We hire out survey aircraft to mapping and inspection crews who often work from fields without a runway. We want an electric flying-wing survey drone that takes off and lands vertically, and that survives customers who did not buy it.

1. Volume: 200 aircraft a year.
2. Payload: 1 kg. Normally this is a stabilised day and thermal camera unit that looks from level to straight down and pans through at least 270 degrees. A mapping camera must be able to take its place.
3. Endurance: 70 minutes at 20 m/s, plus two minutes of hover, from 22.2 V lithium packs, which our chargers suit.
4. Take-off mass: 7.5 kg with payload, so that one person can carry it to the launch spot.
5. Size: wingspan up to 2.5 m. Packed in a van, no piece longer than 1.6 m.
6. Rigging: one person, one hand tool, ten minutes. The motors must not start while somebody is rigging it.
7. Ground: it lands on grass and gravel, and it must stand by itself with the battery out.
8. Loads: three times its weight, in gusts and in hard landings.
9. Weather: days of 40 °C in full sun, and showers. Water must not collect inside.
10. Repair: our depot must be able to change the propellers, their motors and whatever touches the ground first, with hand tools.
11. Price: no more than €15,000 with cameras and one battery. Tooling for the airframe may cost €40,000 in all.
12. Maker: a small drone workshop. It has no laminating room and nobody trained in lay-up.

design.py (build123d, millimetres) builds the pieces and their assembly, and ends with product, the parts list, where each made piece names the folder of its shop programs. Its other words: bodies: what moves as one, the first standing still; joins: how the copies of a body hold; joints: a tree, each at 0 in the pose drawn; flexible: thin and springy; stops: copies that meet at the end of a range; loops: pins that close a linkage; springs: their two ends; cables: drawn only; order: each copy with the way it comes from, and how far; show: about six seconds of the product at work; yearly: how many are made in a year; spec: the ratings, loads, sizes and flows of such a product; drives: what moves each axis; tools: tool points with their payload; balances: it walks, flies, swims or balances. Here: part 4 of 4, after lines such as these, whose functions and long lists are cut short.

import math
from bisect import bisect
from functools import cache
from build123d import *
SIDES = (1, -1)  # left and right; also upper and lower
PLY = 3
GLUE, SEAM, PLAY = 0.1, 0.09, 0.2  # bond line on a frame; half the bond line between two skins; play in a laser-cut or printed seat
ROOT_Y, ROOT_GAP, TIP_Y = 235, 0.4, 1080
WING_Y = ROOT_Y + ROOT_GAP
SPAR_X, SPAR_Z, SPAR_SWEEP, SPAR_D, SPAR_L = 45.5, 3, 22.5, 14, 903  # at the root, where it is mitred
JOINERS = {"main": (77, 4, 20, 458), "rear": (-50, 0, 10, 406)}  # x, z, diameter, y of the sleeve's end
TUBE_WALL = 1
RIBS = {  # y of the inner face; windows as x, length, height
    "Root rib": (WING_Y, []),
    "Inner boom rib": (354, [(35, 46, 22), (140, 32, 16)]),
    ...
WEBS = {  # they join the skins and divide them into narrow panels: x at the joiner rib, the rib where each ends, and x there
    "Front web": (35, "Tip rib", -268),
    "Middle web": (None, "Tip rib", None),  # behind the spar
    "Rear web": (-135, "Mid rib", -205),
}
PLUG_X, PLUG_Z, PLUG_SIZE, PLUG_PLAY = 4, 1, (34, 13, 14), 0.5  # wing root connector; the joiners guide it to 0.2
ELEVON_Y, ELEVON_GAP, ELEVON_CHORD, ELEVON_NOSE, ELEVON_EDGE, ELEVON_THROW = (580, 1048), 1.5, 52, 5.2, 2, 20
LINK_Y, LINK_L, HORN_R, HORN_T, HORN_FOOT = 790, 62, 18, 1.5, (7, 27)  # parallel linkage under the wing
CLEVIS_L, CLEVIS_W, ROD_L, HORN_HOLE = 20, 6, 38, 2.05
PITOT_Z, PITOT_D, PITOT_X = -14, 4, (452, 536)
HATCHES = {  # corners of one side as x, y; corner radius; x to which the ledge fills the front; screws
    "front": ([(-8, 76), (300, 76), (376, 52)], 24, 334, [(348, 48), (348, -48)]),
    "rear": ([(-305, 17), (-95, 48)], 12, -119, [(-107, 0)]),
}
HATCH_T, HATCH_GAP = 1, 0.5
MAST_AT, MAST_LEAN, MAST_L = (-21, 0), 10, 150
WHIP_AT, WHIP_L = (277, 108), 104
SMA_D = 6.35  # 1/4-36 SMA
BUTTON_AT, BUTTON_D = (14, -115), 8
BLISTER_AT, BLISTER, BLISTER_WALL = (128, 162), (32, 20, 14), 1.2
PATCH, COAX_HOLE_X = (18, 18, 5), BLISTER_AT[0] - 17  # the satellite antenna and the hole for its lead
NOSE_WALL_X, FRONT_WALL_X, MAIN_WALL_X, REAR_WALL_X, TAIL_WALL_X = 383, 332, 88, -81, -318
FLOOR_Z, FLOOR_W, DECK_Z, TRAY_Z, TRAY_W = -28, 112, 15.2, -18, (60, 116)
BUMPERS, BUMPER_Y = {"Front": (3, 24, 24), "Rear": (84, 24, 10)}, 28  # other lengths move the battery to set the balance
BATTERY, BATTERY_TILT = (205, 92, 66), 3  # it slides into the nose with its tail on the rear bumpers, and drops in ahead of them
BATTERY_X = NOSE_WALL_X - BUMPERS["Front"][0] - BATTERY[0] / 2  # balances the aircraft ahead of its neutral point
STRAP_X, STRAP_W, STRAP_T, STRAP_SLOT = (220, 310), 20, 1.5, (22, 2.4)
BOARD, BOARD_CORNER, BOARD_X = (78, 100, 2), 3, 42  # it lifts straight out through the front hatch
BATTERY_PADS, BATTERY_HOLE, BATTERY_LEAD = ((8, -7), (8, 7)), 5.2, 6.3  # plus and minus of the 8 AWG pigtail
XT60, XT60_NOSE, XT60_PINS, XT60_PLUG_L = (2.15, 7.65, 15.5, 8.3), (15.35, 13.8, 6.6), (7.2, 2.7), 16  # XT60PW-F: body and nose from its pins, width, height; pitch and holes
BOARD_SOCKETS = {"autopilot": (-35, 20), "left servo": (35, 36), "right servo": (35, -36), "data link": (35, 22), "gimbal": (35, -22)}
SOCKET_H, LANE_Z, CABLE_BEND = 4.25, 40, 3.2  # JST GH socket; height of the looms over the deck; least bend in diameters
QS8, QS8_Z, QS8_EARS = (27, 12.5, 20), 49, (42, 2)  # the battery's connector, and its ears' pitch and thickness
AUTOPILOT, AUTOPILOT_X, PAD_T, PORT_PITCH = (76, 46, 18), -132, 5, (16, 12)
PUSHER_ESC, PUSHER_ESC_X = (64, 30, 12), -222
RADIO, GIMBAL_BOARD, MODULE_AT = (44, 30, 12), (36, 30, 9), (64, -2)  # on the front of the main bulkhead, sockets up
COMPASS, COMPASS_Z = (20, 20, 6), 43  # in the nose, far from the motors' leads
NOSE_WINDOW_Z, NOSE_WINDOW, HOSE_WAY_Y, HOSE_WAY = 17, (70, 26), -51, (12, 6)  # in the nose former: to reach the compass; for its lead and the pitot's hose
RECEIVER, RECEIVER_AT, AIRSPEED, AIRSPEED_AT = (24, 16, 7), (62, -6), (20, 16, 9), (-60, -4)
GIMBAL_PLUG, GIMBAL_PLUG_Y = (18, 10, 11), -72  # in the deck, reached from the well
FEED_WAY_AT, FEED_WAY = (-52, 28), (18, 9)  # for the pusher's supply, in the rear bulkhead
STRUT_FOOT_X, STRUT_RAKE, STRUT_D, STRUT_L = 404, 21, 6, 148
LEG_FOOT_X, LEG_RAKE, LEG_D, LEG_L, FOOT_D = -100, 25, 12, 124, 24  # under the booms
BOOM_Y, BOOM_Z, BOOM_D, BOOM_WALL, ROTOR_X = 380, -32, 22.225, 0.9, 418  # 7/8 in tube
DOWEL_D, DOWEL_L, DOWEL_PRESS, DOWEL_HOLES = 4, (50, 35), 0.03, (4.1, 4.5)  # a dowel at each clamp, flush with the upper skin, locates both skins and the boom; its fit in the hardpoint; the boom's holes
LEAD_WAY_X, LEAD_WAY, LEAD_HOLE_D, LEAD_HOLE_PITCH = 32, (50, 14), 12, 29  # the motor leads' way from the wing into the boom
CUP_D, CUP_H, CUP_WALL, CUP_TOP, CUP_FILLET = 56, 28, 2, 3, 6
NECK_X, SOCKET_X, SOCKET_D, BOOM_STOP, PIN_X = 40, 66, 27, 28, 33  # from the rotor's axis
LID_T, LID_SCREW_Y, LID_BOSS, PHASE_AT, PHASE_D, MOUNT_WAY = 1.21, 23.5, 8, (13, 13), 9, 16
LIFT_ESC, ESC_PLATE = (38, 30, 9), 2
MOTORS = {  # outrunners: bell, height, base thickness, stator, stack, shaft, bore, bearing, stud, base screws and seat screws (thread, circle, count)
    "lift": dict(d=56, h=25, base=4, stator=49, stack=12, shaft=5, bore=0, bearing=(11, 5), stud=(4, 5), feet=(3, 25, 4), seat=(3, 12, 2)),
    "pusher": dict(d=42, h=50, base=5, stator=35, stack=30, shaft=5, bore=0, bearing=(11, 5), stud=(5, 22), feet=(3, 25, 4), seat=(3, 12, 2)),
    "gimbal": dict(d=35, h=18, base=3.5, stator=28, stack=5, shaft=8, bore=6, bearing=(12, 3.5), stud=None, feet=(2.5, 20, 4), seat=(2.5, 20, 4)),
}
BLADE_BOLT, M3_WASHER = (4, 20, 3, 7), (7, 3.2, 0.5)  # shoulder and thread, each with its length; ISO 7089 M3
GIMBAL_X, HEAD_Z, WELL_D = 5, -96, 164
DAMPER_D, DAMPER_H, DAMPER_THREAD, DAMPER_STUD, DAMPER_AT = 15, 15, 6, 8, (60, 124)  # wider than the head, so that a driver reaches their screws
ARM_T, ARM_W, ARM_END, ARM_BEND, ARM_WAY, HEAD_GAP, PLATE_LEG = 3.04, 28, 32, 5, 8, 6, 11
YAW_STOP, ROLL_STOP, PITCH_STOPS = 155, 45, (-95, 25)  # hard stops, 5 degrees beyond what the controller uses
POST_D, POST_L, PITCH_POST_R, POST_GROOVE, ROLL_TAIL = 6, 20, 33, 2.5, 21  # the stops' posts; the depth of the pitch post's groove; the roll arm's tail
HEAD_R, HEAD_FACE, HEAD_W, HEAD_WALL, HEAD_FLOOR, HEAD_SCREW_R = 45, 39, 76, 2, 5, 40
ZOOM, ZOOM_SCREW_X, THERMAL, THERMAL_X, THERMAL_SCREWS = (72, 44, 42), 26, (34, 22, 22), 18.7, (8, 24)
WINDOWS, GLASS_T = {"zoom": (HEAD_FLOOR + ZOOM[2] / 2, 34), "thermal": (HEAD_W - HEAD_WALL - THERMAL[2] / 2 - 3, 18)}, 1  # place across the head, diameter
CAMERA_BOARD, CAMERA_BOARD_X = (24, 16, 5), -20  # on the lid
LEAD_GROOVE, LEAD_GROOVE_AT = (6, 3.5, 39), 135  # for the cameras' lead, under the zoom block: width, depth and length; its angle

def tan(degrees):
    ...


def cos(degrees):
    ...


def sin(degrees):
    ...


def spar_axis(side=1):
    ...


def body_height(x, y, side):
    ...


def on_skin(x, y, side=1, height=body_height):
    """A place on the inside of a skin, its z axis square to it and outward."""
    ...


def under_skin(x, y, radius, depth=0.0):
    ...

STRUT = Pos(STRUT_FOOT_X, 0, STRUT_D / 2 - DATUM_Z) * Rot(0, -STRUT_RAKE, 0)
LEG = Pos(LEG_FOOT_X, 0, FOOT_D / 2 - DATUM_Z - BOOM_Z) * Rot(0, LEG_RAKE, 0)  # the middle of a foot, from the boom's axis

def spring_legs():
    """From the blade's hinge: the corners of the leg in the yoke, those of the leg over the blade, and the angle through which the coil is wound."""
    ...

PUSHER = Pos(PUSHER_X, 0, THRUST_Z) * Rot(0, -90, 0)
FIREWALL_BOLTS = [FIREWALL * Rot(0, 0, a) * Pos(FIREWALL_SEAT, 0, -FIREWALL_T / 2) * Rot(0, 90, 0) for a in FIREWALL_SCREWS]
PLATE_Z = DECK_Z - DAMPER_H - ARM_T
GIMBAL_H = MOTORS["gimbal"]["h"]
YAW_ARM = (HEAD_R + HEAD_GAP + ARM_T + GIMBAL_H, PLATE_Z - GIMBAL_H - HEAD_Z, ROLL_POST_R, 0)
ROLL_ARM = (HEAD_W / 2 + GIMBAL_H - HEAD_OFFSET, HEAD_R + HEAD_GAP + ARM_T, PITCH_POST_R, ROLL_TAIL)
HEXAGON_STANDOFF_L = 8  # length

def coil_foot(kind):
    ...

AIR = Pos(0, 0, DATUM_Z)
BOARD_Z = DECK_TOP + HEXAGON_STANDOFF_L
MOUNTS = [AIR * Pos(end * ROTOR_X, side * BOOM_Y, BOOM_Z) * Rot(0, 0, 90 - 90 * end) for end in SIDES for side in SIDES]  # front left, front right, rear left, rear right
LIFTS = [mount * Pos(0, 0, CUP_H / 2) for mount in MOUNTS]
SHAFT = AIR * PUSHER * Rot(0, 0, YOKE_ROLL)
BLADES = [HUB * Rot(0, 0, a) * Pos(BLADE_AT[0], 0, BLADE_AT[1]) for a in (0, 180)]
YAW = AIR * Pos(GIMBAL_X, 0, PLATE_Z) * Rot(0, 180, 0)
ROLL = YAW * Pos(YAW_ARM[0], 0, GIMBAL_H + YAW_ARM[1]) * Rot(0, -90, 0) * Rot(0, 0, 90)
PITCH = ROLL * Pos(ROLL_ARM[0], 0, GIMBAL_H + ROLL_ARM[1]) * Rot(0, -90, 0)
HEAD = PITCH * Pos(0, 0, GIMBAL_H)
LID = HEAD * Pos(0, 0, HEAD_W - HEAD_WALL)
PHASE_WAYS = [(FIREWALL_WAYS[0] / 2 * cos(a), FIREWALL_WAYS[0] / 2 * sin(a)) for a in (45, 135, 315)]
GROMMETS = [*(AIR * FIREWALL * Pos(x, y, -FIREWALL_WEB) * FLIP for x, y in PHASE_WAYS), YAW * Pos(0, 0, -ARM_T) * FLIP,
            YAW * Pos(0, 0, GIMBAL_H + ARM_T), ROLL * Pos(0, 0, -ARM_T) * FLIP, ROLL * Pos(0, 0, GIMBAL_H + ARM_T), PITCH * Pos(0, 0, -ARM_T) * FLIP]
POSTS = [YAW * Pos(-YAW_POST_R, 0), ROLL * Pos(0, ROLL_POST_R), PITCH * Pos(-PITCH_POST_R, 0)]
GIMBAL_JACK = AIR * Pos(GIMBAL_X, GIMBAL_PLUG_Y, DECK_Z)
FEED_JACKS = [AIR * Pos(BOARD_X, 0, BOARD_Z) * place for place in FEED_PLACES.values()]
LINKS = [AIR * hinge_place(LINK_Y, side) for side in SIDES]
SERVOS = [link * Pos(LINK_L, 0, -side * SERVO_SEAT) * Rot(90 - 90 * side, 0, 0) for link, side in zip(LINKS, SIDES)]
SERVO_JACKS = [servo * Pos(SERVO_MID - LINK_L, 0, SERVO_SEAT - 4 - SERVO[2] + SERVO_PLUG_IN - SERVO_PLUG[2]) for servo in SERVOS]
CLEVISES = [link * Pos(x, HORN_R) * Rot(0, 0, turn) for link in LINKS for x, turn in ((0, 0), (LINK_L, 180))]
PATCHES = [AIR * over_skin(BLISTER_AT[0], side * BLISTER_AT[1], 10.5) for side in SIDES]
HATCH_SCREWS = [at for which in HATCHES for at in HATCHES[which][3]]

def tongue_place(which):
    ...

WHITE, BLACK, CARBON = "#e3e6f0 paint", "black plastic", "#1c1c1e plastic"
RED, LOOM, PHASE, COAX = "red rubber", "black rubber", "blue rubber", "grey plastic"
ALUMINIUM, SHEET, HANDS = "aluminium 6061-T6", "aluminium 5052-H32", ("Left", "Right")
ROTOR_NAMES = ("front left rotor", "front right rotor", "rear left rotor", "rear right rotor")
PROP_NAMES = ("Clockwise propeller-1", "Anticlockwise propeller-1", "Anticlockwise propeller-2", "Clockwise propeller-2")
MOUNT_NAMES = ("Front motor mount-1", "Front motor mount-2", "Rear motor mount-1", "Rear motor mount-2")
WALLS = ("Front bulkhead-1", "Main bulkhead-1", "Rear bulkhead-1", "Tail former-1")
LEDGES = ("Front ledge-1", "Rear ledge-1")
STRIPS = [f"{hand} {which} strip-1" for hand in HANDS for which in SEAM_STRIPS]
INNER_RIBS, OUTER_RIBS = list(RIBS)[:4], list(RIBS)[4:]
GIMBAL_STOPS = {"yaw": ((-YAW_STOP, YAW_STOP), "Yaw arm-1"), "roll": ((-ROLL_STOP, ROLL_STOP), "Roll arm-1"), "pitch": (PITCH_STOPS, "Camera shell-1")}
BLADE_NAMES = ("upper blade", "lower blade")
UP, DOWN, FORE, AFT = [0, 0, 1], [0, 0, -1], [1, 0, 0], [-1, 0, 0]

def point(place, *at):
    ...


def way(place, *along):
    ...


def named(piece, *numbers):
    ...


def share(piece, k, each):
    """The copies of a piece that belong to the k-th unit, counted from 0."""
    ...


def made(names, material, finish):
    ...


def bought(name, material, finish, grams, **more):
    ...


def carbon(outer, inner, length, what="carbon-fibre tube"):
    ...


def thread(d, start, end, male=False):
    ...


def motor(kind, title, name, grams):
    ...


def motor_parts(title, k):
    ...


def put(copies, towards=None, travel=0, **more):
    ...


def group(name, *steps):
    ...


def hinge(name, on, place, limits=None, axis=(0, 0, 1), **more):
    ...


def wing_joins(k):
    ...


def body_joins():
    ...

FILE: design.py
def body_steps():
    sideways = lambda piece, travel: [put(f"{piece}-{k + 1}", [0, side, 0], travel) for k, side in enumerate(SIDES)]
    normal = lambda at, sign=1: way(on_skin(*at), 0, 0, sign)
    return [
        *[group(f"{hand} lock", put(f"Lock block-{k + 1}"), put(f"Lock insert-{k + 1}", UP, 20)) for k, hand in enumerate(HANDS)],
        group("deck", put("Deck-1"), put(named("Anchor nut", 4, 5, 6, 7), UP, 20), put("Gimbal socket-1", UP, 20), put(share("Standoff", 0, 4), UP, 20), put(share("Standoff screw", 0, 4), DOWN, 20)),
        group("body frame", put(WALLS[1]), put(named("Anchor nut", 8, 9), AFT, 20), put("Battery floor-1", FORE, 20), put(WALLS[0], FORE, 60), put("Strut socket-1", path=[[4, 0, 0], [0, 0, -30]]), put("Nose former-1", FORE, 20),
              put("@deck", AFT, 20), put(WALLS[2], AFT, 20), *sideways("Well wall", 160), put("Avionics tray-1", AFT, 20), put(WALLS[3], AFT, 20),
              *sideways("Body rib", 20), put("Main body sleeve-1", [0, 1, 0], 480), put("Rear body sleeve-1", [0, 1, 0], 480), *[put(f"@{hand} lock", UP, 70) for hand in HANDS],
              *[put(f"Root socket-{k + 1}", path=[[0, -side * 20, 0], [0, 0, 90]]) for k, side in enumerate(SIDES)], put(share("Gel pad", 0, 4), UP, 30)),
        group("nose", put("Nose cone-1"), put("Pitot tube-1", FORE, 40)),
        put("Lower body skin-1"), put("@body frame", UP, 160), put(STRIPS, UP, 90), put("@nose", UP, 100), put("Tail cone-1", UP, 100),
        put("Tail skid-1", DOWN, 50), put(named("Leg screw", 1, 2), FORE, 20),         group("nose leg", put("Nose strut-1"), put("Strut collar-1", way(STRUT), 30)), put("@nose leg", way(STRUT, 0, 0, -1), 60), put(named("Leg screw", 3, 4), way(STRUT, 0, 0, -1), 20),
        group("upper shell", put("Upper body skin-1"), *[put(ledge, DOWN, 90) for ledge in LEDGES], *[put(f"Anchor nut-{k + 1}", normal(at, -1), 15) for k, at in enumerate(HATCH_SCREWS)],
              *[put(piece, normal(at, -1), 15) for piece, at in zip((*named("Antenna socket", 1, 2), "Arming button-1"), (MAST_AT, WHIP_AT, BUTTON_AT))],
              put(named("Satellite antenna", 1, 2), UP, 30), put(["Left blister-1", "Right blister-1"], UP, 30)),
        put("@upper shell", UP, 120), put("Link antenna-1", normal(MAST_AT), 20), put("Receiver antenna-1", normal(WHIP_AT), 20),
        # everything electric goes in, and comes out again, through the hatches, the gimbal well and the tail
        *[put(piece, path=[[3, 0, 0], [0, -side * 20, 0], [0, 0, 110]]) for piece, side in zip(("Data link-1", "Gimbal controller-1"), SIDES)],
        group("power module", put("Power board-1"), put(share("Feed socket", 0, 3), UP, 20)), put("@power module", UP, 70), put(share("Board screw", 0, 4), UP, 60),
        *[put(f"Feed plug-{k + 1}", path=[way(place, 9, 0, 0), [0, 0, 13], [20, 0, 0], [0, 0, 60]]) for k, place in enumerate(FEED_JACKS)],
        put("Battery socket-1", UP, 50), put(named("Socket screw", 1, 2), FORE, 20),
        put("Autopilot-1", path=[[0, 0, 2], [-28, 0, 0], [0, 0, 90]]), put("Pusher controller-1", UP, 90), put("Compass-1", path=[[1, 0, 0], [0, 0, NOSE_WINDOW_Z - COMPASS_Z], [-70, 0, 0], [0, 0, 90]]),
        put("Override receiver-1", path=[[1, 0, 0], [0, -30, 32], [-30, 0, 0], [0, 0, 80]]), put("Airspeed sensor-1", path=[[1, 0, 0], [0, 30, 32], [-30, 0, 0], [0, 0, 80]]),
        put(named("Front bumper", 1, 2), path=[[-60, 0, 1], [0, 0, 110]]), put(named("Rear bumper", 1, 2), UP, 110),
        put(share("Damper", 0, 4), DOWN, 90), *gimbal_steps(), put("@gimbal", DOWN, 110), put(share("Damper screw", 0, 4), DOWN, 160), put("Gimbal plug-1", DOWN, 170),
        group("pusher drive", put("Firewall-1"), put(named("Grommet", 1, 2, 3), FORE, 20), put("Heat shield-1", AFT, 20), put([*motor_parts("Pusher", 0), "Pusher rotor-1"], AFT, 20), put(share("Pusher screw", 0, 4), FORE, 20)),
        put("@pusher drive", AFT, 70), *[put(f"Firewall screw-{k + 1}", way(place), 20) for k, place in enumerate(FIREWALL_BOLTS)],
    ]


def gimbal_steps():
    unit = lambda k: [*motor_parts("Gimbal", k), f"Gimbal rotor-{k + 1}"]
    back = lambda place: way(place, 0, 0, -1)
    post = lambda k: [put(f"Stop post-{k + 1}", way(POSTS[k]), 10), put(f"Post screw-{k + 1}", back(POSTS[k]), 15)]
    return [
        group("camera lid", put("Camera lid-1"), put(["Infrared camera-1", "Camera converter-1"], back(LID), 20), put(named("Camera screw", 3, 4), way(LID), 20)),
        group("camera head", put("Camera shell-1"), put(unit(2), back(HEAD), 20), put(share("Rotor screw", 2, 4), way(HEAD), 80), put("Zoom camera-1", way(HEAD), 80), put(named("Camera screw", 1, 2), back(HEAD), 20),
              put("Zoom window-1", FORE, 20), put("Lens gasket-1", way(HEAD), 30), put("@camera lid", way(LID), 40), put(share("Shell screw", 0, 3), way(LID), 20)),
        group("gimbal", put("Gimbal plate-1"), put(unit(0), DOWN, 20), put(share("Stator screw", 0, 4), UP, 20), *post(0),
              put("Yaw arm-1", DOWN, 20), put(share("Rotor screw", 0, 4), DOWN, 20), put(unit(1), FORE, 20), put(share("Stator screw", 1, 4), AFT, 20), *post(1),
              put("Roll arm-1", FORE, 20), put(share("Rotor screw", 1, 4), FORE, 20), *post(2), *[put(f"Grommet-{n}", way(GROMMETS[n - 1]), 10) for n in (4, 5, 6, 7)],
              put("@camera head", way(PITCH), 130), put(share("Stator screw", 2, 4), back(PITCH), 20), put("Grommet-8", back(PITCH), 10)),
    ]


def wing_steps(k):
    """The notches of the nose core and the slots of the webs space the ribs, and the two dowels place frame, skins and boom on each other."""
    n, hand, side = k + 1, HANDS[k], SIDES[k]
    out, inward, spar, link, ends = [0, side, 0], [0, -side, 0], spar_axis(side), LINKS[k], (2 * k, 2 * k + 1)
    return [
        *[group(f"{hand} {which} post", put(bar), put(f"{which} dowel-{n}", UP, 40)) for which, bar in zip(("Front", "Rear"), share("Hardpoint", k, 2))],
        group(f"{hand} boom bay", put(f"Inner boom rib-{n}"), put(f"@{hand} Front post", out, 20), put(f"@{hand} Rear post", out, 20), put(f"Outer boom rib-{n}", out, 20)),
        group(f"{hand} tip", put(f"{hand} tip cap-1"), put(share("Tip insert", k, 2), out, 20)),
        group(f"{hand} frame", put(f"{hand} nose core-1"), put(f"@{hand} boom bay", AFT, 30), put([f"{rib}-{n}" for rib in RIBS if "boom" not in rib], AFT, 30), put([f"{web}-{n}" for web in WEBS], UP, 50),
              put(f"Spar-{n}", way(spar, 0, 0, -1), SPAR_L + 20), put(f"@{hand} tip", way(spar), 40),
              *[put(f"{piece}-{n}", path=[[0, side * long, 0], [0, 0, 40]]) for piece, long in (("Lock tab", 36), ("Root plug", 14))], put([f"Main wing sleeve-{n}", f"Rear wing sleeve-{n}"], inward, 240)),
        group(f"{hand} surface", put(f"{hand} elevon-1"), put(f"Horn-{n}", DOWN, 20), *[put([fork, eye], way(link, 1, 0, 0), 30) for fork, eye in zip(share("Hinge fork", k, 3), share("Hinge eye", k, 3))],
              put(f"Rear spar-{n}", way(link, 1, 0, 0), 20), put(share("Hinge block", k, 3), way(link, 1, 0, 0), 20)),
        group(f"{hand} servo seat", put(f"Servo rib-{n}"), put(f"Servo tray-{n}", way(SERVOS[k]), 10)),
        group(f"{hand} servo", put([f"Servo case-{n}", f"Servo output-{n}"]), put(f"Servo plug-{n}", way(SERVOS[k], 0, 0, -1), 15)),
        group(f"{hand} rod", put(f"Pushrod-{n}"), *[put(f"{piece}-{i + 1}", way(CLEVISES[i], -1, 0, 0), 15) for piece in ("Clevis nut", "Clevis") for i in ends]),
        group(f"{hand} wing", put(f"{hand} lower skin-1"), put(f"@{hand} frame", UP, 60), put(f"@{hand} surface", UP, 60), put(f"@{hand} servo seat", UP, 60), put(f"{hand} upper skin-1", UP, 60),
              put(f"@{hand} servo", DOWN, 30), put(share("Servo screw", k, 2), DOWN, 30), put(f"Servo cover-{n}", DOWN, 20), put(f"@{hand} rod", DOWN, 20), put(share("Clevis screw", k, 2), way(link), 10)),
        put(f"@{hand} wing", out, 240), put(f"Lock screw-{n}", UP, 30),
        group(f"{hand} winglet", put(f"Winglet right skin-{n}"), *[put(f"{piece}-{n}", [0, 1, 0], 20) for piece in ("Winglet", "Winglet pad", "Winglet left skin")], put(share("Winglet bush", k, 2), out, 20)),
        put(f"@{hand} winglet", out, 20), put(share("Winglet screw", k, 2), out, 30),
        *[step for i in (k, k + 2) for step in lift_steps(i)],
        group(f"{hand} boom", put(f"Boom-{n}"), put(share("Boom grommet", k, 2), UP, 10), *[step for i in (k, k + 2) for step in (put(f"@{ROTOR_NAMES[i]} drive", way(MOUNTS[i], 1, 0, 0), 50), put([f"Locating screw-{i + 1}", *share("Collar screw", i, 2)], UP, 20))]),
        group(f"{hand} leg", put(f"Boom cap-{n}"), put(f"Main leg-{n}", way(LEG, 0, 0, -1), 30), put(f"Foot-{n}", way(LEG, 0, 0, -1), 20)),
        put(f"{hand} pylon-1", DOWN, 30), put(f"@{hand} boom", DOWN, 60), put(f"@{hand} leg", DOWN, 30),
        put(share("Boom washer", k, 4), DOWN, 20), *[put(share("Disc spring", k, 8)[i::2], DOWN, 20) for i in (0, 1)], put(share("Boom screw", k, 4), DOWN, 50),
    ]


def lift_steps(k):
    n = k + 1
    return [group(f"{ROTOR_NAMES[k]} lid", put(f"Mount lid-{n}"), put(f"Lift controller-{n}", UP, 20)),
            group(f"{ROTOR_NAMES[k]} drive", put(MOUNT_NAMES[k]), put([*motor_parts("Lift", k), f"Lift rotor-{n}"], UP, 20), put(share("Motor screw", k, 4), DOWN, 40),
                  put(f"@{ROTOR_NAMES[k]} lid", DOWN, 20), put(share("Lid screw", k, 2), DOWN, 20))]


def field_steps():
    steps = [put(PROP_NAMES, UP, 20), put(share("Propeller screw", 0, 8), UP, 20), put("Spinner-1", AFT, 30), put("Yoke-1", AFT, 20), put(named("Yoke screw", 1, 2), AFT, 40), put(named("Pusher blade", 1, 2), AFT, 20)]
    for k, place in enumerate(BLADES):
        steps += [put(f"Blade {piece}-{k + 1}", way(place, 0, side, 0), 30) for piece, side in (("spring", 1), ("bolt", 1), ("washer", -1), ("nut", -1))]
    steps += [put("Battery-1", turn={"at": point(AIR, BATTERY_X + BATTERY[0] / 2, 0, FLOOR_Z + PLY + BUMPERS["Front"][2]), "axis": [0, 1, 0], "angle": BATTERY_TILT}, path=[way(Rot(0, BATTERY_TILT, 0), -56, 0, 0), [0, 0, 130]]),
              put(named("Battery strap", 1, 2), in_place="threaded"), put("Battery plug-1", path=[[9, 0, 0], [0, 0, 60]])]
    for k, which in enumerate(HATCHES):  # the tongue goes under the ledge, and the hatch swings down
        back = HATCHES[which][0][0][0]
        steps += [group(f"{which} cover", put(f"{which.title()} hatch-1"), put(f"Hatch tongue-{k + 1}", DOWN, 20)),
                  put(f"@{which} cover", turn={"at": point(AIR, back, 0, body_height(back, 0, 1) + HATCH_T), "axis": [0, 1, 0], "angle": -2}, path=[way(tongue_place(which), 6, 0, 0.2), [0, 0, 60]])]
    for k, at in enumerate(HATCH_SCREWS):
        steps += [put(f"{piece}-{k + 1}", way(on_skin(*at)), 20) for piece in ("Sealing washer", "Hatch screw")]
    return steps


def wire(d, finish, *corners):
    """A cable in straight runs and round bends; a body's name among the corners takes those that follow."""
    body, stops, radius = "airframe", [], CABLE_BEND * d
    for corner in corners:
        if isinstance(corner, str):
            body = corner
        else:
            stops.append((body, Vector(corner)))
    through = [(*stops[0], stops[1][1] - stops[0][1])]
    for (_, a), (body, b), (_, c) in zip(stops, stops[1:], stops[2:]):
        come, go = (b - a).normalized(), (c - b).normalized()
        half = come.get_angle(go) / 2
        apex = [(body, b + (go - come).normalized() * radius * (1 / cos(half) - 1), come + go)] if half > 20 else []
        through += [(body, b - come * radius * tan(half), come), *apex, (body, b + go * radius * tan(half), go)]
    through.append((*stops[-1], stops[-1][1] - stops[-2][1]))
    return {"d": d, "finish": finish, "through": [[body, [round(v, 2) for v in at], [round(v, 4) for v in heading.normalized()]] for body, at, heading in through]}


def route(place, *corners, side=1):
    return [point(place, x, side * y, z) for x, y, z in corners]


def from_board(at, rise, seat=SOCKET_H):
    """Straight up from a socket or a pad of the power board."""
    return route(AIR * Pos(BOARD_X + at[0], at[1]), (0, 0, BOARD_Z + BOARD[2] + seat), (0, 0, rise))


def from_feed(k, pole, run):
    """Out of a feed plug: pole 1 is plus."""
    return route(FEED_JACKS[k] * Pos(XT60[1] + XT60_PLUG_L, pole * XT60_PINS[0] / 2, XT60[3] / 2), (0, 0, 0), (run, 0, 0))


def into_module(y, high):
    """Over the main bulkhead's sill, and down into the data link or the gimbal controller."""
    x = MAIN_WALL_X + PLY + 5
    return route(AIR, (x - 20, y, high), (x, y, high), (x, y, MODULE_AT[1] + RADIO[1] / 2))


def from_port(column, row, lane, rise=LANE_Z):
    """Up from a socket of the autopilot, and forward through the rear bulkhead."""
    x, y = AUTOPILOT_X + (1.5 - column) * PORT_PITCH[0], row * PORT_PITCH[1]
    return route(AIR, (x, y, TRAY_Z + PLY + PAD_T + AUTOPILOT[2] - 1), (x, y, rise), *([(REAR_WALL_X + 6, lane, rise)] if lane is not None else []))


def into_panel(at, radius):
    """Up into the tail of a socket or button in the upper skin."""
    return route(AIR * under_skin(*at, radius), (0, 0, -17), (0, 0, -8))

def body_cables():
    air = lambda *corners: route(AIR, *corners)
    face, esc_top, wall = MAIN_WALL_X + PLY + QS8_EARS[1], TRAY_Z + PLY + PUSHER_ESC[2], FRONT_WALL_X + PLY
    esc_front, esc_back, module_top = PUSHER_ESC_X + PUSHER_ESC[0] / 2 - 3.5, PUSHER_ESC_X - PUSHER_ESC[0] / 2, MODULE_AT[1] + RADIO[1] / 2
    receiver_top, airspeed_top, (way_y, way_z) = RECEIVER_AT[1] + RECEIVER[1] / 2, AIRSPEED_AT[1] + AIRSPEED[1] / 2, FEED_WAY_AT
    runs = []
    for finish, pole, pad in zip((RED, LOOM), SIDES, BATTERY_PADS):
        y, beside = pad[1], -2.2 * pole
        runs += [wire(BATTERY_LEAD, finish, *air((STRAP_X[0] - STRAP_W, y, FLOOR_Z + PLY + BATTERY[2]), (face + 53, y, 61), (face + 29, y, QS8_Z), (face + QS8[2], y, QS8_Z))),
                 wire(BATTERY_LEAD, finish, *air((face - QS8[2], y, QS8_Z)), *from_board(pad, QS8_Z, 0)[::-1]),
                 wire(4, finish, *from_feed(2, pole, 14), *air((-62, way_y + beside, way_z), (-104, way_y + beside, way_z), (-150, -46 + beside, 14), (esc_front, -9 * pole, 14), (esc_front, -9 * pole, esc_top)))]  # twisted
    for hole, lane in zip(PHASE_WAYS, (9, 3, -9)):
        runs.append(wire(3, PHASE, *air((esc_back, lane, -7), (TAIL_WALL_X - 10, lane, -7)), *route(AIR * PUSHER, (*hole, -50), (*hole, coil_foot("pusher")))))
    return [
        *runs,
        wire(3, LOOM, *from_port(1, 0, None), *from_board(BOARD_SOCKETS["autopilot"], LANE_Z + 3)[::-1]),
        wire(2, LOOM, *from_port(3, 0, None, 22), *air((esc_front, 0, 22), (esc_front, 0, esc_top))),
        wire(2, LOOM, *from_port(0, 0, 0, 30), *air((-58, -50, 21), (-45, -92, 21), (BUTTON_AT[0] - 20, -106, 12), (BUTTON_AT[0], -106, 12)), *into_panel(BUTTON_AT, 7)),
        *[wire(2.5, LOOM, *from_port(0, side, 12 * side), *air((-20, side * 66, LANE_Z)), *into_module(side * 66, LANE_Z)) for side in SIDES],
        *[wire(2.5, RED, *from_board(BOARD_SOCKETS[name], 47), *into_module(side * 54, 47)) for name, side in zip(("data link", "gimbal"), SIDES)],
        wire(1.5, LOOM, *air(*[(face + 3, y, z) for y, z in ((-49, module_top), (-49, 20), (49, 20), (49, module_top))])),  # video
        wire(2, COAX, *into_module(60, 50)[::-1], *air((10, 30, 50)), *into_panel(MAST_AT, 6)),
        wire(4, LOOM, *route(GIMBAL_JACK, (0, 0, GIMBAL_PLUG[2]), (0, 0, LANE_Z - DECK_Z)), *into_module(GIMBAL_PLUG_Y, LANE_Z)[1:]),
        wire(2, LOOM, *from_port(3, 1, 32), *air((-45, 78, 24), (50, 78, 24), (80, 78, 28), (120, 78, 28), (300, 61, 22), (wall + 3.5, 61, 22), (wall + 3.5, 61, receiver_top))),
        wire(1.2, COAX, *air((wall + 3.5, 67, receiver_top), (wall + 3.5, 67, 17)), *into_panel(WHIP_AT, 6)),
        wire(2, LOOM, *from_port(3, -1, -32), *air((-45, -81, 24), (50, -81, 24), (80, -78, 28), (120, -78, 28), (300, -65, 22), (wall + 4.5, -65, 22), (wall + 4.5, -65, airspeed_top))),
        wire(2, LOOM, *air((NOSE_WALL_X + PLY + COMPASS[2], 0, COMPASS_Z), (402, 0, COMPASS_Z), (394, HOSE_WAY_Y, 3), (372, HOSE_WAY_Y, 3), (354, -55, 16), (wall + 4.5, -55, 16), (wall + 4.5, -55, airspeed_top))),
        wire(4, "clear", *air((PITOT_X[0], 0, PITOT_Z), (440, 0, PITOT_Z), (393, HOSE_WAY_Y, -3), (374, HOSE_WAY_Y, -3), (354, *AIRSPEED_AT), (wall + AIRSPEED[2], *AIRSPEED_AT))),  # pitot and static hose, drawn as one
    ]


def wing_cables(k):
    side, hand = SIDES[k], HANDS[k].lower()
    air = lambda *corners: route(AIR, *corners, side=side)
    socket = lambda x: air((x, 150, PLUG_Z), (x, ROOT_Y - PLUG_SIZE[2], PLUG_Z))
    plug = lambda x: air((x, WING_Y + PLUG_SIZE[2], PLUG_Z), (x, 258, PLUG_Z), (x / 2 + 11, 279, 14))
    runs = [
        *[wire(4, finish, *from_feed(k, pole, 34), *socket(13.5 - 3.5 * pole * side)) for finish, pole in zip((RED, LOOM), SIDES)],
        wire(2.5, RED, *from_board(BOARD_SOCKETS[f"{hand} servo"], LANE_Z + 4), *air((40, 84, LANE_Z + 4), (-2, 100, 30)), *socket(2)),
        wire(3, LOOM, *from_port(1, side, side * 19), *air((-30, 72, 34), (-9, 96, 28)), *socket(-7)),
        wire(1.2, COAX, *from_port(2, side, side * 26), *air((-45, 60, 32), (-30, 92, 22), (40, 96, 20), (66, 136, 17), (96, 136, 15), (COAX_HOLE_X, 160, 19)), *route(PATCHES[k], (COAX_HOLE_X - BLISTER_AT[0], 0, 4), (-PATCH[0] / 2, 0, 4))),
        wire(3, LOOM, *plug(5), *air((32, 335, 13), (32, 360, 6), (22, 395, 5), (22, 416, 5), (-10, 426, 14), (-56, 436, 12.5), (-94, 444, 1.5), (-100, 470, 1.5), (-140, 568, 1.5), (-186, 700, 1.5)), *route(SERVO_JACKS[k], (0, 0, -17), (0, 0, 0))),
    ]
    for i, end, pin in ((k, 1, 15), (k + 2, -1, -5)):
        x = LEAD_WAY_X + 12 * end
        runs.append(wire(6.5, LOOM, *plug(pin), *air((x, 335, 13), (x, BOOM_Y, 10), (x, BOOM_Y, BOOM_Z)), *route(MOUNTS[i], (-BOOM_STOP, 0, 0), (-12, 0, LIFT_ESC[2] - CUP_H / 2))))
        for a in (45, 165, 285):  # lift phases
            x, y = PHASE_AT[0] + 1.7 * cos(a), PHASE_AT[1] + 1.7 * sin(a)
            runs.append(wire(2.5, PHASE, *route(MOUNTS[i], (x, y, LIFT_ESC[2] - CUP_H / 2), (x, y, CUP_H / 2 + coil_foot("lift")))))
    return runs


def gimbal_cables():
    """From the gimbal's plug, the cameras' lead runs through the three hollow shafts. Beside it the motors' leads: two from the plug, and one from the roll motor on to the pitch motor."""
    beside, rim, plug, over = -1.9, MOTORS["gimbal"]["d"] / 2, GIMBAL_PLUG_Y + GIMBAL_PLUG[1] / 2, DECK_Z - 6
    reach, axis = YAW_ARM[0], GIMBAL_H + YAW_ARM[1]
    trunk = route(AIR, (GIMBAL_X, plug, over), (GIMBAL_X, 0, over))
    leads = [route(AIR, (GIMBAL_X, plug, over - 3.2), (GIMBAL_X, beside, over - 3.2)),
             ["gimbal yaw", *route(YAW, (reach - 2, 0, axis + rim), (reach - 2, 0, axis + 23), (reach + 8, 0, axis + 23), (reach + 8, 0, axis - beside))]]
    for run, body, place, (reach, drop, _, _) in zip(leads, ("gimbal yaw", "gimbal roll"), (YAW, ROLL), (YAW_ARM, ROLL_ARM)):
        under, axis, side = GIMBAL_H + ARM_T + 4.2, GIMBAL_H + drop, ARM_W / 2 + 6
        trunk += [body, *route(place, (0, 0, under), (0, side, under), (reach + 1.5, side, under), (reach + 1.5, side, axis - 20), (reach + 12, side, axis - 9), (reach + 12, 0, axis))]
        run += [body, *route(place, (0, beside, under), (0, -side, under), (reach - 2, -side, under), (reach - 2, -side, axis - 24), (reach - 2, -10, axis - 14.4))]
    (_, sunk, long), lid, thermal = LEAD_GROOVE, HEAD_W - HEAD_WALL, WINDOWS["thermal"][0]
    groove = route(HEAD * Rot(0, 0, LEAD_GROOVE_AT), (0, 0, HEAD_FLOOR - sunk / 2), (long, 0, HEAD_FLOOR - sunk / 2), (long, 0, lid - CAMERA_BOARD[2] / 2))
    return [
        wire(2.5, LOOM, *trunk, "gimbal pitch", *groove, point(LID, CAMERA_BOARD_X - 4, CAMERA_BOARD[1] / 2, -CAMERA_BOARD[2] / 2)), *(wire(1.2, LOOM, *run) for run in leads),
        wire(1.2, LOOM, *route(AIR, (GIMBAL_X - 3, plug, over - 2), (GIMBAL_X - 3, -30, over - 2), (GIMBAL_X - 3, -30, PLATE_Z - 2), (GIMBAL_X - 3, 0.3 - rim, PLATE_Z - 2))),
        wire(2, LOOM, "gimbal pitch", *route(HEAD * Pos(CAMERA_BOARD_X - 6, 0), (0, 0, lid - CAMERA_BOARD[2]), (0, 0, HEAD_FLOOR + ZOOM[2]))),  # 12 V and video
        wire(1.5, RED, "gimbal pitch", *route(HEAD, (CAMERA_BOARD_X + 6, 0, lid - CAMERA_BOARD[2]), (CAMERA_BOARD_X + 6, 0, thermal), (THERMAL_X - THERMAL[0] / 2, 0, thermal))),  # 5 V and video
    ]


LIFT_MOTOR = "brushless outrunner motor 4912, 400 KV, 25 V 32 A, three leads"
PUSHER_MOTOR = "brushless outrunner motor 3530, 500 KV, 25 V 42 A, three leads"
GIMBAL_MOTOR = "brushless gimbal motor 2805, hollow shaft, with magnetic encoder and CAN driver, 12 V 1 A"
WING_SERVO = "digital wing servo 30 x 10, metal gears 250:1, 7.4 V 2 A, 1 N m"
STEEL_SCREWS = {  # set with medium threadlocker wherever they go into metal, but for the hatch, lock and winglet screws; boom screws to 0.2 N m, which their disc springs keep
    "Hatch screw": "ISO7380 M4x8", "Lock screw": "ISO7380 M4x22", "Leg screw": "TAPPING 2.9x13", "Standoff screw": "ISO7380 M3x6", "Board screw": "ISO7380 M3x5", "Socket screw": "ISO7380 M4x10",
    "Winglet screw": "ISO7380 M4x22", "Servo screw": "ISO4762 M2x6", "Boom screw": "ISO4762 M4x45", "Boom washer": "ISO7089 M4", "Front dowel": f"ISO2338 4x{DOWEL_L[0]}", "Rear dowel": f"ISO2338 4x{DOWEL_L[1]}",
    "Collar screw": "ISO4762 M3x12", "Locating screw": "ISO7380 M3x5", "Lid screw": "ISO7380 M3x6", "Motor screw": "ISO7380 M3x6", "Pusher screw": "ISO7380 M3x8", "Propeller screw": "ISO7380 M3x10",
    "Firewall screw": "ISO7380 M3x8", "Yoke screw": "ISO4762 M3x30", "Blade nut": "ISO10511 M3", "Blade washer": "ISO7089 M3", "Damper screw": "ISO7380 M4x8", "Post screw": "ISO7380 M3x8",
    "Stator screw": "ISO7380 M2.5x6", "Rotor screw": "ISO7380 M2.5x6", "Shell screw": "TAPPING 2.9x9.5", "Camera screw": "ISO7380 M2.5x8", "Clevis nut": "ISO4032 M2", "Clevis screw": f"ISO4762 M2x{CLEVIS_W}", "Pushrod": f"ROD M2x{ROD_L}",
}

product = {
    "name": "VTOL flying-wing survey drone",
    "yearly": 200,
    "balances": True,
    "pieces": {
        **made(["Lower body skin", "Upper body skin", "Nose cone", "Tail cone", "Front hatch", "Rear hatch", "Servo cover", *(f"{hand} {piece}" for hand in HANDS for piece in ("upper skin", "lower skin", "tip cap", "pylon")), "Boom cap"], "ASA", WHITE),
        **made(["Winglet left skin", "Winglet right skin"], "ASA", WHITE),
        **made(["Front ledge", "Rear ledge", *OUTER_RIBS, "Rear spar", "Servo rib", "Hinge block", "Winglet pad"], "ASA", "white plastic"),
        **made(["Hatch tongue", "Lock block", "Strut socket", "Strut collar", "Tail skid"], "ASA", BLACK),
        **made(["Camera shell", "Camera lid"], "ASA", "dark grey plastic"),
        **made(["Left blister", "Right blister"], "resin", "#33363f paint"),
        **made(["Winglet", *(f"{hand} {piece}" for hand in HANDS for piece in ("elevon", "nose core", "nose strip", "tail strip")), *WEBS, "Well wall"], "foam", "#e3e6f0 plastic"),
        **made(["Nose former", "Front bulkhead", "Main bulkhead", "Rear bulkhead", "Tail former", "Battery floor", "Deck", "Avionics tray", "Body rib", *INNER_RIBS], "plywood", "plywood"),
        **made(["Horn", "Heat shield"], "phenolic laminate", BLACK),
        **made(["Servo tray"], SHEET, "aluminium"),
        "Blade spring": {"folder": "blade_spring", "material": "stainless spring steel 301", "finish": "stainless steel", "flexible": True},
        **made(["Boom", "Hardpoint", "Lock tab", "Firewall"], ALUMINIUM, "aluminium"),
        **made(["Yoke", "Spinner", "Winglet bush"], ALUMINIUM, "black anodised"),
        **made(["Mount lid", "Gimbal plate", "Yaw arm", "Roll arm"], SHEET, "black anodised"),
        "Front motor mount": {"folder": "motor_mount", "material": ALUMINIUM, "finish": "#b8202a anodised"},
        "Rear motor mount": {"folder": "motor_mount", "material": ALUMINIUM, "finish": "black anodised"},
        "Power board": {"folder": "power_board", "material": "FR4", "finish": "green plastic"},
        **{name: {"bought": size, "material": "stainless steel A2", "finish": "black" if name in ("Hatch screw", "Lock screw", "Winglet screw") else "stainless steel"} for name, size in STEEL_SCREWS.items()},
        "Blade bolt": bought("shoulder screw 4 x 20, M3, 12.9, zinc flake to ISO 10683", "alloy steel 12.9", "zinc flake", 3.1, threads=[thread(3, (0, 0, 0), (0, 0, -BLADE_BOLT[3]), True)]),  # a blade pulls 620 N at 9,000 rpm
        "Disc spring": bought("disc spring DIN 2093 A, 8 x 4.2 x 0.4, 210 N", "stainless spring steel 301", "stainless steel", 0.11, flexible=True),
        "Stop post": bought("aluminium round spacer M3 x 20, threaded, outside 6", "aluminium", "aluminium", 1.21, threads=[thread(3, (0, 0, 0), (0, 0, POST_L))]),
        "Tip insert": {"bought": "INSERT M4x6"},
        "Lock insert": {"bought": "INSERT M4x6"},
        **motor("lift", "Lift", LIFT_MOTOR, 150), **motor("pusher", "Pusher", PUSHER_MOTOR, 230), **motor("gimbal", "Gimbal", GIMBAL_MOTOR, 52),
        "Clockwise propeller": bought("carbon propeller 15 x 5, clockwise", "carbon-fibre epoxy", "#3a3b40 plastic", 20),
        "Anticlockwise propeller": bought("carbon propeller 15 x 5, anticlockwise", "carbon-fibre epoxy", "#3a3b40 plastic", 20),
        "Pusher blade": bought("folding propeller blade 12 x 8, 8 mm root", "carbon-filled nylon", CARBON, 10),
        "Lift controller": bought("brushless speed controller 25 V 40 A, potted on an aluminium base plate, with bullet sockets", "epoxy and aluminium", BLACK, 24),
        "Pusher controller": bought("brushless speed controller 25 V 60 A with brake and bullet sockets", "epoxy and aluminium", BLACK, 48),
        "Servo case": bought(WING_SERVO, "aluminium", "black anodised", 21),
        "Servo output": bought(WING_SERVO, "steel and nylon", BLACK, 2),
        "Servo plug": bought("keyed three-pin servo plug, 3 A", "nylon and brass", BLACK, 0.3),
        "Clevis": bought("screw-lock clevis M2", "aluminium 7075", "aluminium", 0.9, threads=[thread(2, (CLEVIS_L, 0, 0), (CLEVIS_L - 10, 0, 0)), thread(2, (0, 0, -HORN_T / 2 - 0.1), (0, 0, -CLEVIS_W / 2))]),
        "Hinge fork": bought("barbed hinge point 4 x 36", "nylon", "white plastic", 0.3),
        "Hinge eye": bought("barbed hinge point 4 x 36", "nylon", "white plastic", 0.3),
        "Spar": carbon(SPAR_D, SPAR_D - 2 * TUBE_WALL, SPAR_L, "mitred carbon-fibre tube"),
        **{f"{which.title()} joiner": carbon(d, d - 2 * TUBE_WALL, 2 * end - 4) for which, (_, _, d, end) in JOINERS.items()},
        **{f"{which.title()} body sleeve": carbon(d + 2 * TUBE_WALL, d + PLAY, 2 * ROOT_Y) for which, (_, _, d, _) in JOINERS.items()},
        **{f"{which.title()} wing sleeve": carbon(d + 2 * TUBE_WALL, d + PLAY, end - WING_Y, "capped carbon-fibre tube") for which, (_, _, d, end) in JOINERS.items()},
        "Main leg": carbon(LEG_D, LEG_D - 2 * TUBE_WALL, LEG_L),
        "Nose strut": bought(f"carbon-fibre rod {STRUT_D} x {STRUT_L}, one end rounded", "carbon-fibre epoxy", CARBON, 6.6),
        "Foot": bought(f"push-on rubber ball foot {FOOT_D} for a {LEG_D} tube", "rubber EPDM", "black rubber", 8),
        "Battery": bought("lithium polymer battery pack 22.2 V 22 Ah, 6S 10C, with balance lead, protection board and thermistor", "lithium cells", "#2b3f78 plastic", 2500),
        "Battery strap": bought("hook-and-loop battery strap 20 x 400", "webbing", "#c0281e plastic", 6, flexible=True),
        **{f"{which} bumper": bought(f"self-adhesive foam bumper {long} x {wide} x {high}", "foam", "dark grey", 0.00007 * long * wide * high) for which, (long, wide, high) in BUMPERS.items()},
        "Battery socket": bought("anti-spark connector QS8-S, aircraft half with mounting ears, 120 A, 300 A peak", "nylon and brass", BLACK, 15),
        "Battery plug": bought("anti-spark connector QS8-S, battery half, 120 A, 300 A peak", "nylon and brass", BLACK, 13),
        "Feed socket": bought("board connector XT60PW-F, 60 A, 100 A peak", "nylon and brass", "yellow plastic", 3),
        "Feed plug": bought("cable connector XT60-M, 60 A, 100 A peak", "nylon and brass", "yellow plastic", 3),
        "Gimbal socket": bought("latching panel socket, 12 pins, 2 A", "nylon and brass", BLACK, 2),
        "Gimbal plug": bought("latching plug, 12 pins, 2 A", "nylon and brass", BLACK, 2),
        "Root socket": bought("wing connector socket, 2 x 70 A and 6 signal pins", "nylon and brass", BLACK, 7),
        "Root plug": bought("wing connector plug, 2 x 70 A and 6 signal pins, sprung contacts", "nylon and brass", BLACK, 7),
        "Autopilot": bought("autopilot 5 V 3 W, two inertial units, barometer and dual RTK receiver", "aluminium and FR4", "dark grey plastic", 85),
        "Gel pad": bought("self-adhesive damping gel pad 14 x 14 x 5", "TPE gel", "#4a7fc0 plastic", 1),
        "Data link": bought("frequency-hopping video and data radio 12 V 6.4 W, in a finned case with built-in fan", "aluminium and FR4", "aluminium", 47),
        "Gimbal controller": bought("three-axis gimbal controller and video encoder 12 V 3.4 W, in a finned case with built-in fan", "aluminium and FR4", "black anodised", 28),
        "Override receiver": bought("radio control receiver 5 V 0.3 W", "FR4 in ABS", BLACK, 5),
        "Airspeed sensor": bought("differential pressure airspeed sensor 5 V 0.1 W", "FR4 in ABS", BLACK, 5),
        "Compass": bought("three-axis compass module 5 V 0.1 W", "FR4 in ABS", BLACK, 3),
        "Pitot tube": bought("pitot-static tube 4 x 84", "aluminium", "black anodised", 3),
        "Satellite antenna": bought("active GNSS patch antenna 18 x 18", "ceramic", "#d8c9a8 plastic", 9),
        "Antenna socket": bought("SMA bulkhead socket 1/4-36 with pigtail", "brass", "brass", 3, threads=[thread(SMA_D, (0, 0, 7), (0, 0, 0), True)]),
        "Link antenna": bought("rod antenna 900 MHz, SMA", "TPE over copper", BLACK, 16, threads=[thread(SMA_D, (0, 0, 0), (0, 0, 6.5))]),
        "Receiver antenna": bought("rod antenna 2.4 GHz, SMA", "TPE over copper", BLACK, 8, threads=[thread(SMA_D, (0, 0, 0), (0, 0, 6.5))]),
        "Arming button": bought("sealed arming push button 8 mm with lamp, 5 V", "PC", "#a01c30 plastic", 3),
        "Anchor nut": bought("bonded anchor nut M4", "stainless steel", "stainless steel", 1.2, threads=[thread(4, (0, 0, 0), (0, 0, -5))]),
        "Sealing washer": bought("captive sealing washer M4, 11 x 1", "rubber EPDM", "black rubber", 0.1),
        "Standoff": bought("hexagon standoff M3 x 8, female-female, 5.5 across flats, brass", "brass", "brass", 1.3, threads=[thread(3, (0, 0, 0), (0, 0, HEXAGON_STANDOFF_L))]),
        "Damper": bought("bonded gimbal damper 15 x 15, M4 stud and bush", "silicone", "#4a7fc0 plastic", 4, threads=[thread(4, (0, 0, 0), (0, 0, DAMPER_THREAD)), thread(4, (0, 0, DAMPER_H), (0, 0, DAMPER_H + DAMPER_STUD), True)]),
        "Zoom camera": bought("30x zoom camera block 12 V 4 W", "glass, aluminium and PC", BLACK, 210, threads=[thread(2.5, (side * ZOOM_SCREW_X, 0, 0), (side * ZOOM_SCREW_X, 0, 4)) for side in SIDES]),
        "Infrared camera": bought("infrared camera core 640 x 512 with sealed germanium lens, 5 V 1 W", "aluminium and germanium", "dark grey plastic", 32, threads=[thread(2.5, (x - THERMAL_X, 0, 0), (x - THERMAL_X, 0, 4)) for x in THERMAL_SCREWS]),
        "Camera converter": bought("camera interface board with step-down converter, 12 V to 5 V 1 A", "FR4", "green plastic", 3),
        "Zoom window": bought("coated optical window 34 x 1", "glass", "clear", 2.3),
        "Lens gasket": bought("self-adhesive foam ring 21 x 13 x 2", "foam", "dark grey", 0.1),
        "Boom grommet": bought("flanged rubber cable bush for a 12 hole", "rubber EPDM", "black rubber", 0.3),
        "Grommet": bought("flanged rubber cable bush for an 8 hole", "rubber EPDM", "black rubber", 0.1),
    },
    "bodies": {
        "airframe": [],
        **{name: [f"Lift rotor-{k + 1}", PROP_NAMES[k], *share("Propeller screw", k, 2)] for k, name in enumerate(ROTOR_NAMES)},
        "pusher": ["Pusher rotor-1", "Spinner-1", "Yoke-1", *(copy for piece in ("Yoke screw", "Blade bolt", "Blade washer", "Blade nut", "Blade spring") for copy in named(piece, 1, 2))],
        "upper blade": ["Pusher blade-1"], "lower blade": ["Pusher blade-2"],
        **{f"{hand.lower()} servo": [f"Servo output-{k + 1}"] for k, hand in enumerate(HANDS)},
        **{f"{hand.lower()} pushrod": [f"Pushrod-{k + 1}", *(copy for piece in ("Clevis", "Clevis screw", "Clevis nut") for copy in share(piece, k, 2))] for k, hand in enumerate(HANDS)},
        **{f"{hand.lower()} elevon": [f"{hand} elevon-1", f"Horn-{k + 1}", *share("Hinge eye", k, 3)] for k, hand in enumerate(HANDS)},
        "gimbal yaw": ["Gimbal rotor-1", "Yaw arm-1", "Stop post-2", "Post screw-2", *named("Grommet", 5, 6), *share("Rotor screw", 0, 4), *motor_parts("Gimbal", 1), *share("Stator screw", 1, 4)],
        "gimbal roll": ["Gimbal rotor-2", "Roll arm-1", "Stop post-3", "Post screw-3", *named("Grommet", 7, 8), *share("Rotor screw", 1, 4), *motor_parts("Gimbal", 2), *share("Stator screw", 2, 4)],
        "gimbal pitch": ["Gimbal rotor-3", *share("Rotor screw", 2, 4), "Camera shell-1", "Camera lid-1", *share("Shell screw", 0, 3), "Zoom camera-1", "Infrared camera-1", "Camera converter-1", *share("Camera screw", 0, 4), "Zoom window-1", "Lens gasket-1"],
    },
    "joins": [*body_joins(), *wing_joins(0), *wing_joins(1)],
    "joints": [
        *[hinge(name, "airframe", place) for name, place in zip(ROTOR_NAMES, LIFTS)],
        hinge("pusher", "airframe", SHAFT),
        # the spin opens the blades; their springs fold them as soon as the motor stops, and they then clear the ground up to 15 degrees nose up
        *[hinge(name, "pusher", place, [0, 90], (0, 1, 0)) for name, place in zip(BLADE_NAMES, BLADES)],
        *[joint for k, hand in enumerate(("left", "right")) for joint in (
            hinge(f"{hand} servo", "airframe", LINKS[k] * Pos(LINK_L, 0), [-ELEVON_THROW, ELEVON_THROW]),
            hinge(f"{hand} pushrod", f"{hand} servo", CLEVISES[2 * k + 1]),
            hinge(f"{hand} elevon", "airframe", LINKS[k]))],
        hinge("gimbal yaw", "airframe", YAW, [-YAW_STOP, YAW_STOP], (0, 0, -1)),
        hinge("gimbal roll", "gimbal yaw", ROLL, [-ROLL_STOP, ROLL_STOP]),
        hinge("gimbal pitch", "gimbal roll", PITCH, list(PITCH_STOPS)),
    ],
    "stops": [*({"joint": name, "at": angle, "between": [f"Pusher blade-{k + 1}", "Yoke-1"]} for k, name in enumerate(BLADE_NAMES) for angle in (0, 90)),
              *({"joint": f"gimbal {axis}", "at": angle, "between": [piece, f"Stop post-{k + 1}"]} for k, (axis, (angles, piece)) in enumerate(GIMBAL_STOPS.items()) for angle in angles)],
    "springs": [{"copy": f"Blade spring-{k + 1}", "from": ["pusher", point(BLADES[k], *spring_legs()[0][0])], "to": [name, point(BLADES[k], *spring_legs()[1][-1])]} for k, name in enumerate(BLADE_NAMES)],
    "loops": [{"between": [f"{hand} pushrod", f"{hand} elevon"], "at": point(CLEVISES[2 * k]), "axis": way(LINKS[k])} for k, hand in enumerate(("left", "right"))],
    "drives": [
        *[{"joint": name, "by": [f"Lift stator-{k + 1}", f"Lift rotor-{k + 1}"], "rated": 0.45, "peak": 0.73, "speed": 47400} for k, name in enumerate(ROTOR_NAMES)],
        {"joint": "pusher", "by": ["Pusher stator-1", "Pusher rotor-1"], "rated": 0.52, "peak": 0.76, "speed": 54000},
        *[{"joint": f"{hand} servo", "by": [f"Servo case-{k + 1}", f"Servo output-{k + 1}"], "rated": 0.35, "peak": 1, "speed": 400} for k, hand in enumerate(("left", "right"))],
        *[{"joint": f"gimbal {axis}", "by": [f"Gimbal stator-{k + 1}", f"Gimbal rotor-{k + 1}"], "rated": 0.08, "peak": 0.12, "speed": 100} for k, axis in enumerate(("yaw", "roll", "pitch"))],
    ],
    "tools": [{"on": "Gimbal plate-1", "at": point(YAW), "payload_kg": 1}],  # the payload is the gimbal itself, or a mapping camera in its place on the dampers
    # Rail    Source                              Current                 Loads, and the cable that reaches each
    # 22.2 V  battery, QS8-S, power board         53 A hover, 172 A peak  8 AWG to the board; over XT60 plugs, 12 AWG to each root connector (64 A peak) and to the pusher controller (42 A);
    #                                             (in transition)         14 AWG with its throttle wire in a sleeve through each boom to a lift controller (32 A); three phases to each motor
    # 12 V    step-down converter, 3 A            1.8 A                   data link; gimbal controller, and over the gimbal's plug and through the hollow shafts the three motors with their
    #                                                                     encoders (CAN) and the camera converter, which passes 12 V on to the zoom camera;
    #                                                                     data link and gimbal controller each feed their own fan inside the case
    # 7.4 V   a 3 A converter for each servo      0.3 A, 2 A stalled      one servo, through its root connector and its plug; its pulses come with the throttle wires from the autopilot
    # 5 V     step-down converter, 3 A            0.8 A                   autopilot, with the board's voltage and current signals; from its sockets the override receiver, airspeed sensor,
    #                                                                     compass, arming button and, over their coaxial leads, the two satellite antennas
    # 5 V     camera converter in the head, 1 A   0.2 A                   infrared camera
    # Each converter on the board has a fuse of its own; the pack's protection board guards the 22.2 V rail, and no fuse can stop a motor in flight. The gimbal controller holds its three motors to 1.3 A in all.
    # The converters' leads leave the board by JST GH plugs, keyed by their pin count: six for 5 V, five for 7.4 V (the middle one empty), four for 12 V.
    # Bullet plugs at the speed controllers and the ties that relieve the leads are not drawn, and a loom is drawn as one cable
    # Stop: until the arming button is pressed the autopilot gives no throttle, and the controllers cut out when it fails; the battery plug is the hard disconnect.
    "cables": [*body_cables(), *wing_cables(0), *wing_cables(1), *gimbal_cables()],
    "order": [*body_steps(), put(["Main joiner-1", "Rear joiner-1"], [0, 1, 0], 720), *wing_steps(0), *wing_steps(1), *field_steps()],
    "show": [
        {"move": {name: 1080 * hand for name, hand in zip(ROTOR_NAMES, (-1, 1, 1, -1))}, "seconds": 1.5, "steady": True},
        {"move": {**{name: 1800 * hand for name, hand in zip(ROTOR_NAMES, (-1, 1, 1, -1))}, "upper blade": 90, "lower blade": 90, "pusher": -540}, "seconds": 1.2, "steady": True},
        {"move": {"pusher": -1440, "left servo": 20, "right servo": -20, "gimbal yaw": 100, "gimbal roll": 25, "gimbal pitch": -45}, "seconds": 1.5},
        {"move": {"pusher": -2340, "left servo": -20, "right servo": 20, "gimbal yaw": -100, "gimbal roll": -25, "gimbal pitch": -90}, "seconds": 1.5},
        {"move": {"pusher": -2520, "left servo": 0, "right servo": 0, "gimbal yaw": 0, "gimbal roll": 0, "gimbal pitch": 0, "upper blade": 0, "lower blade": 0}, "seconds": 1},
    ],
    "spec": {"grams": 7500, "size": [None, 2200, None], "volts": 22.2},
}
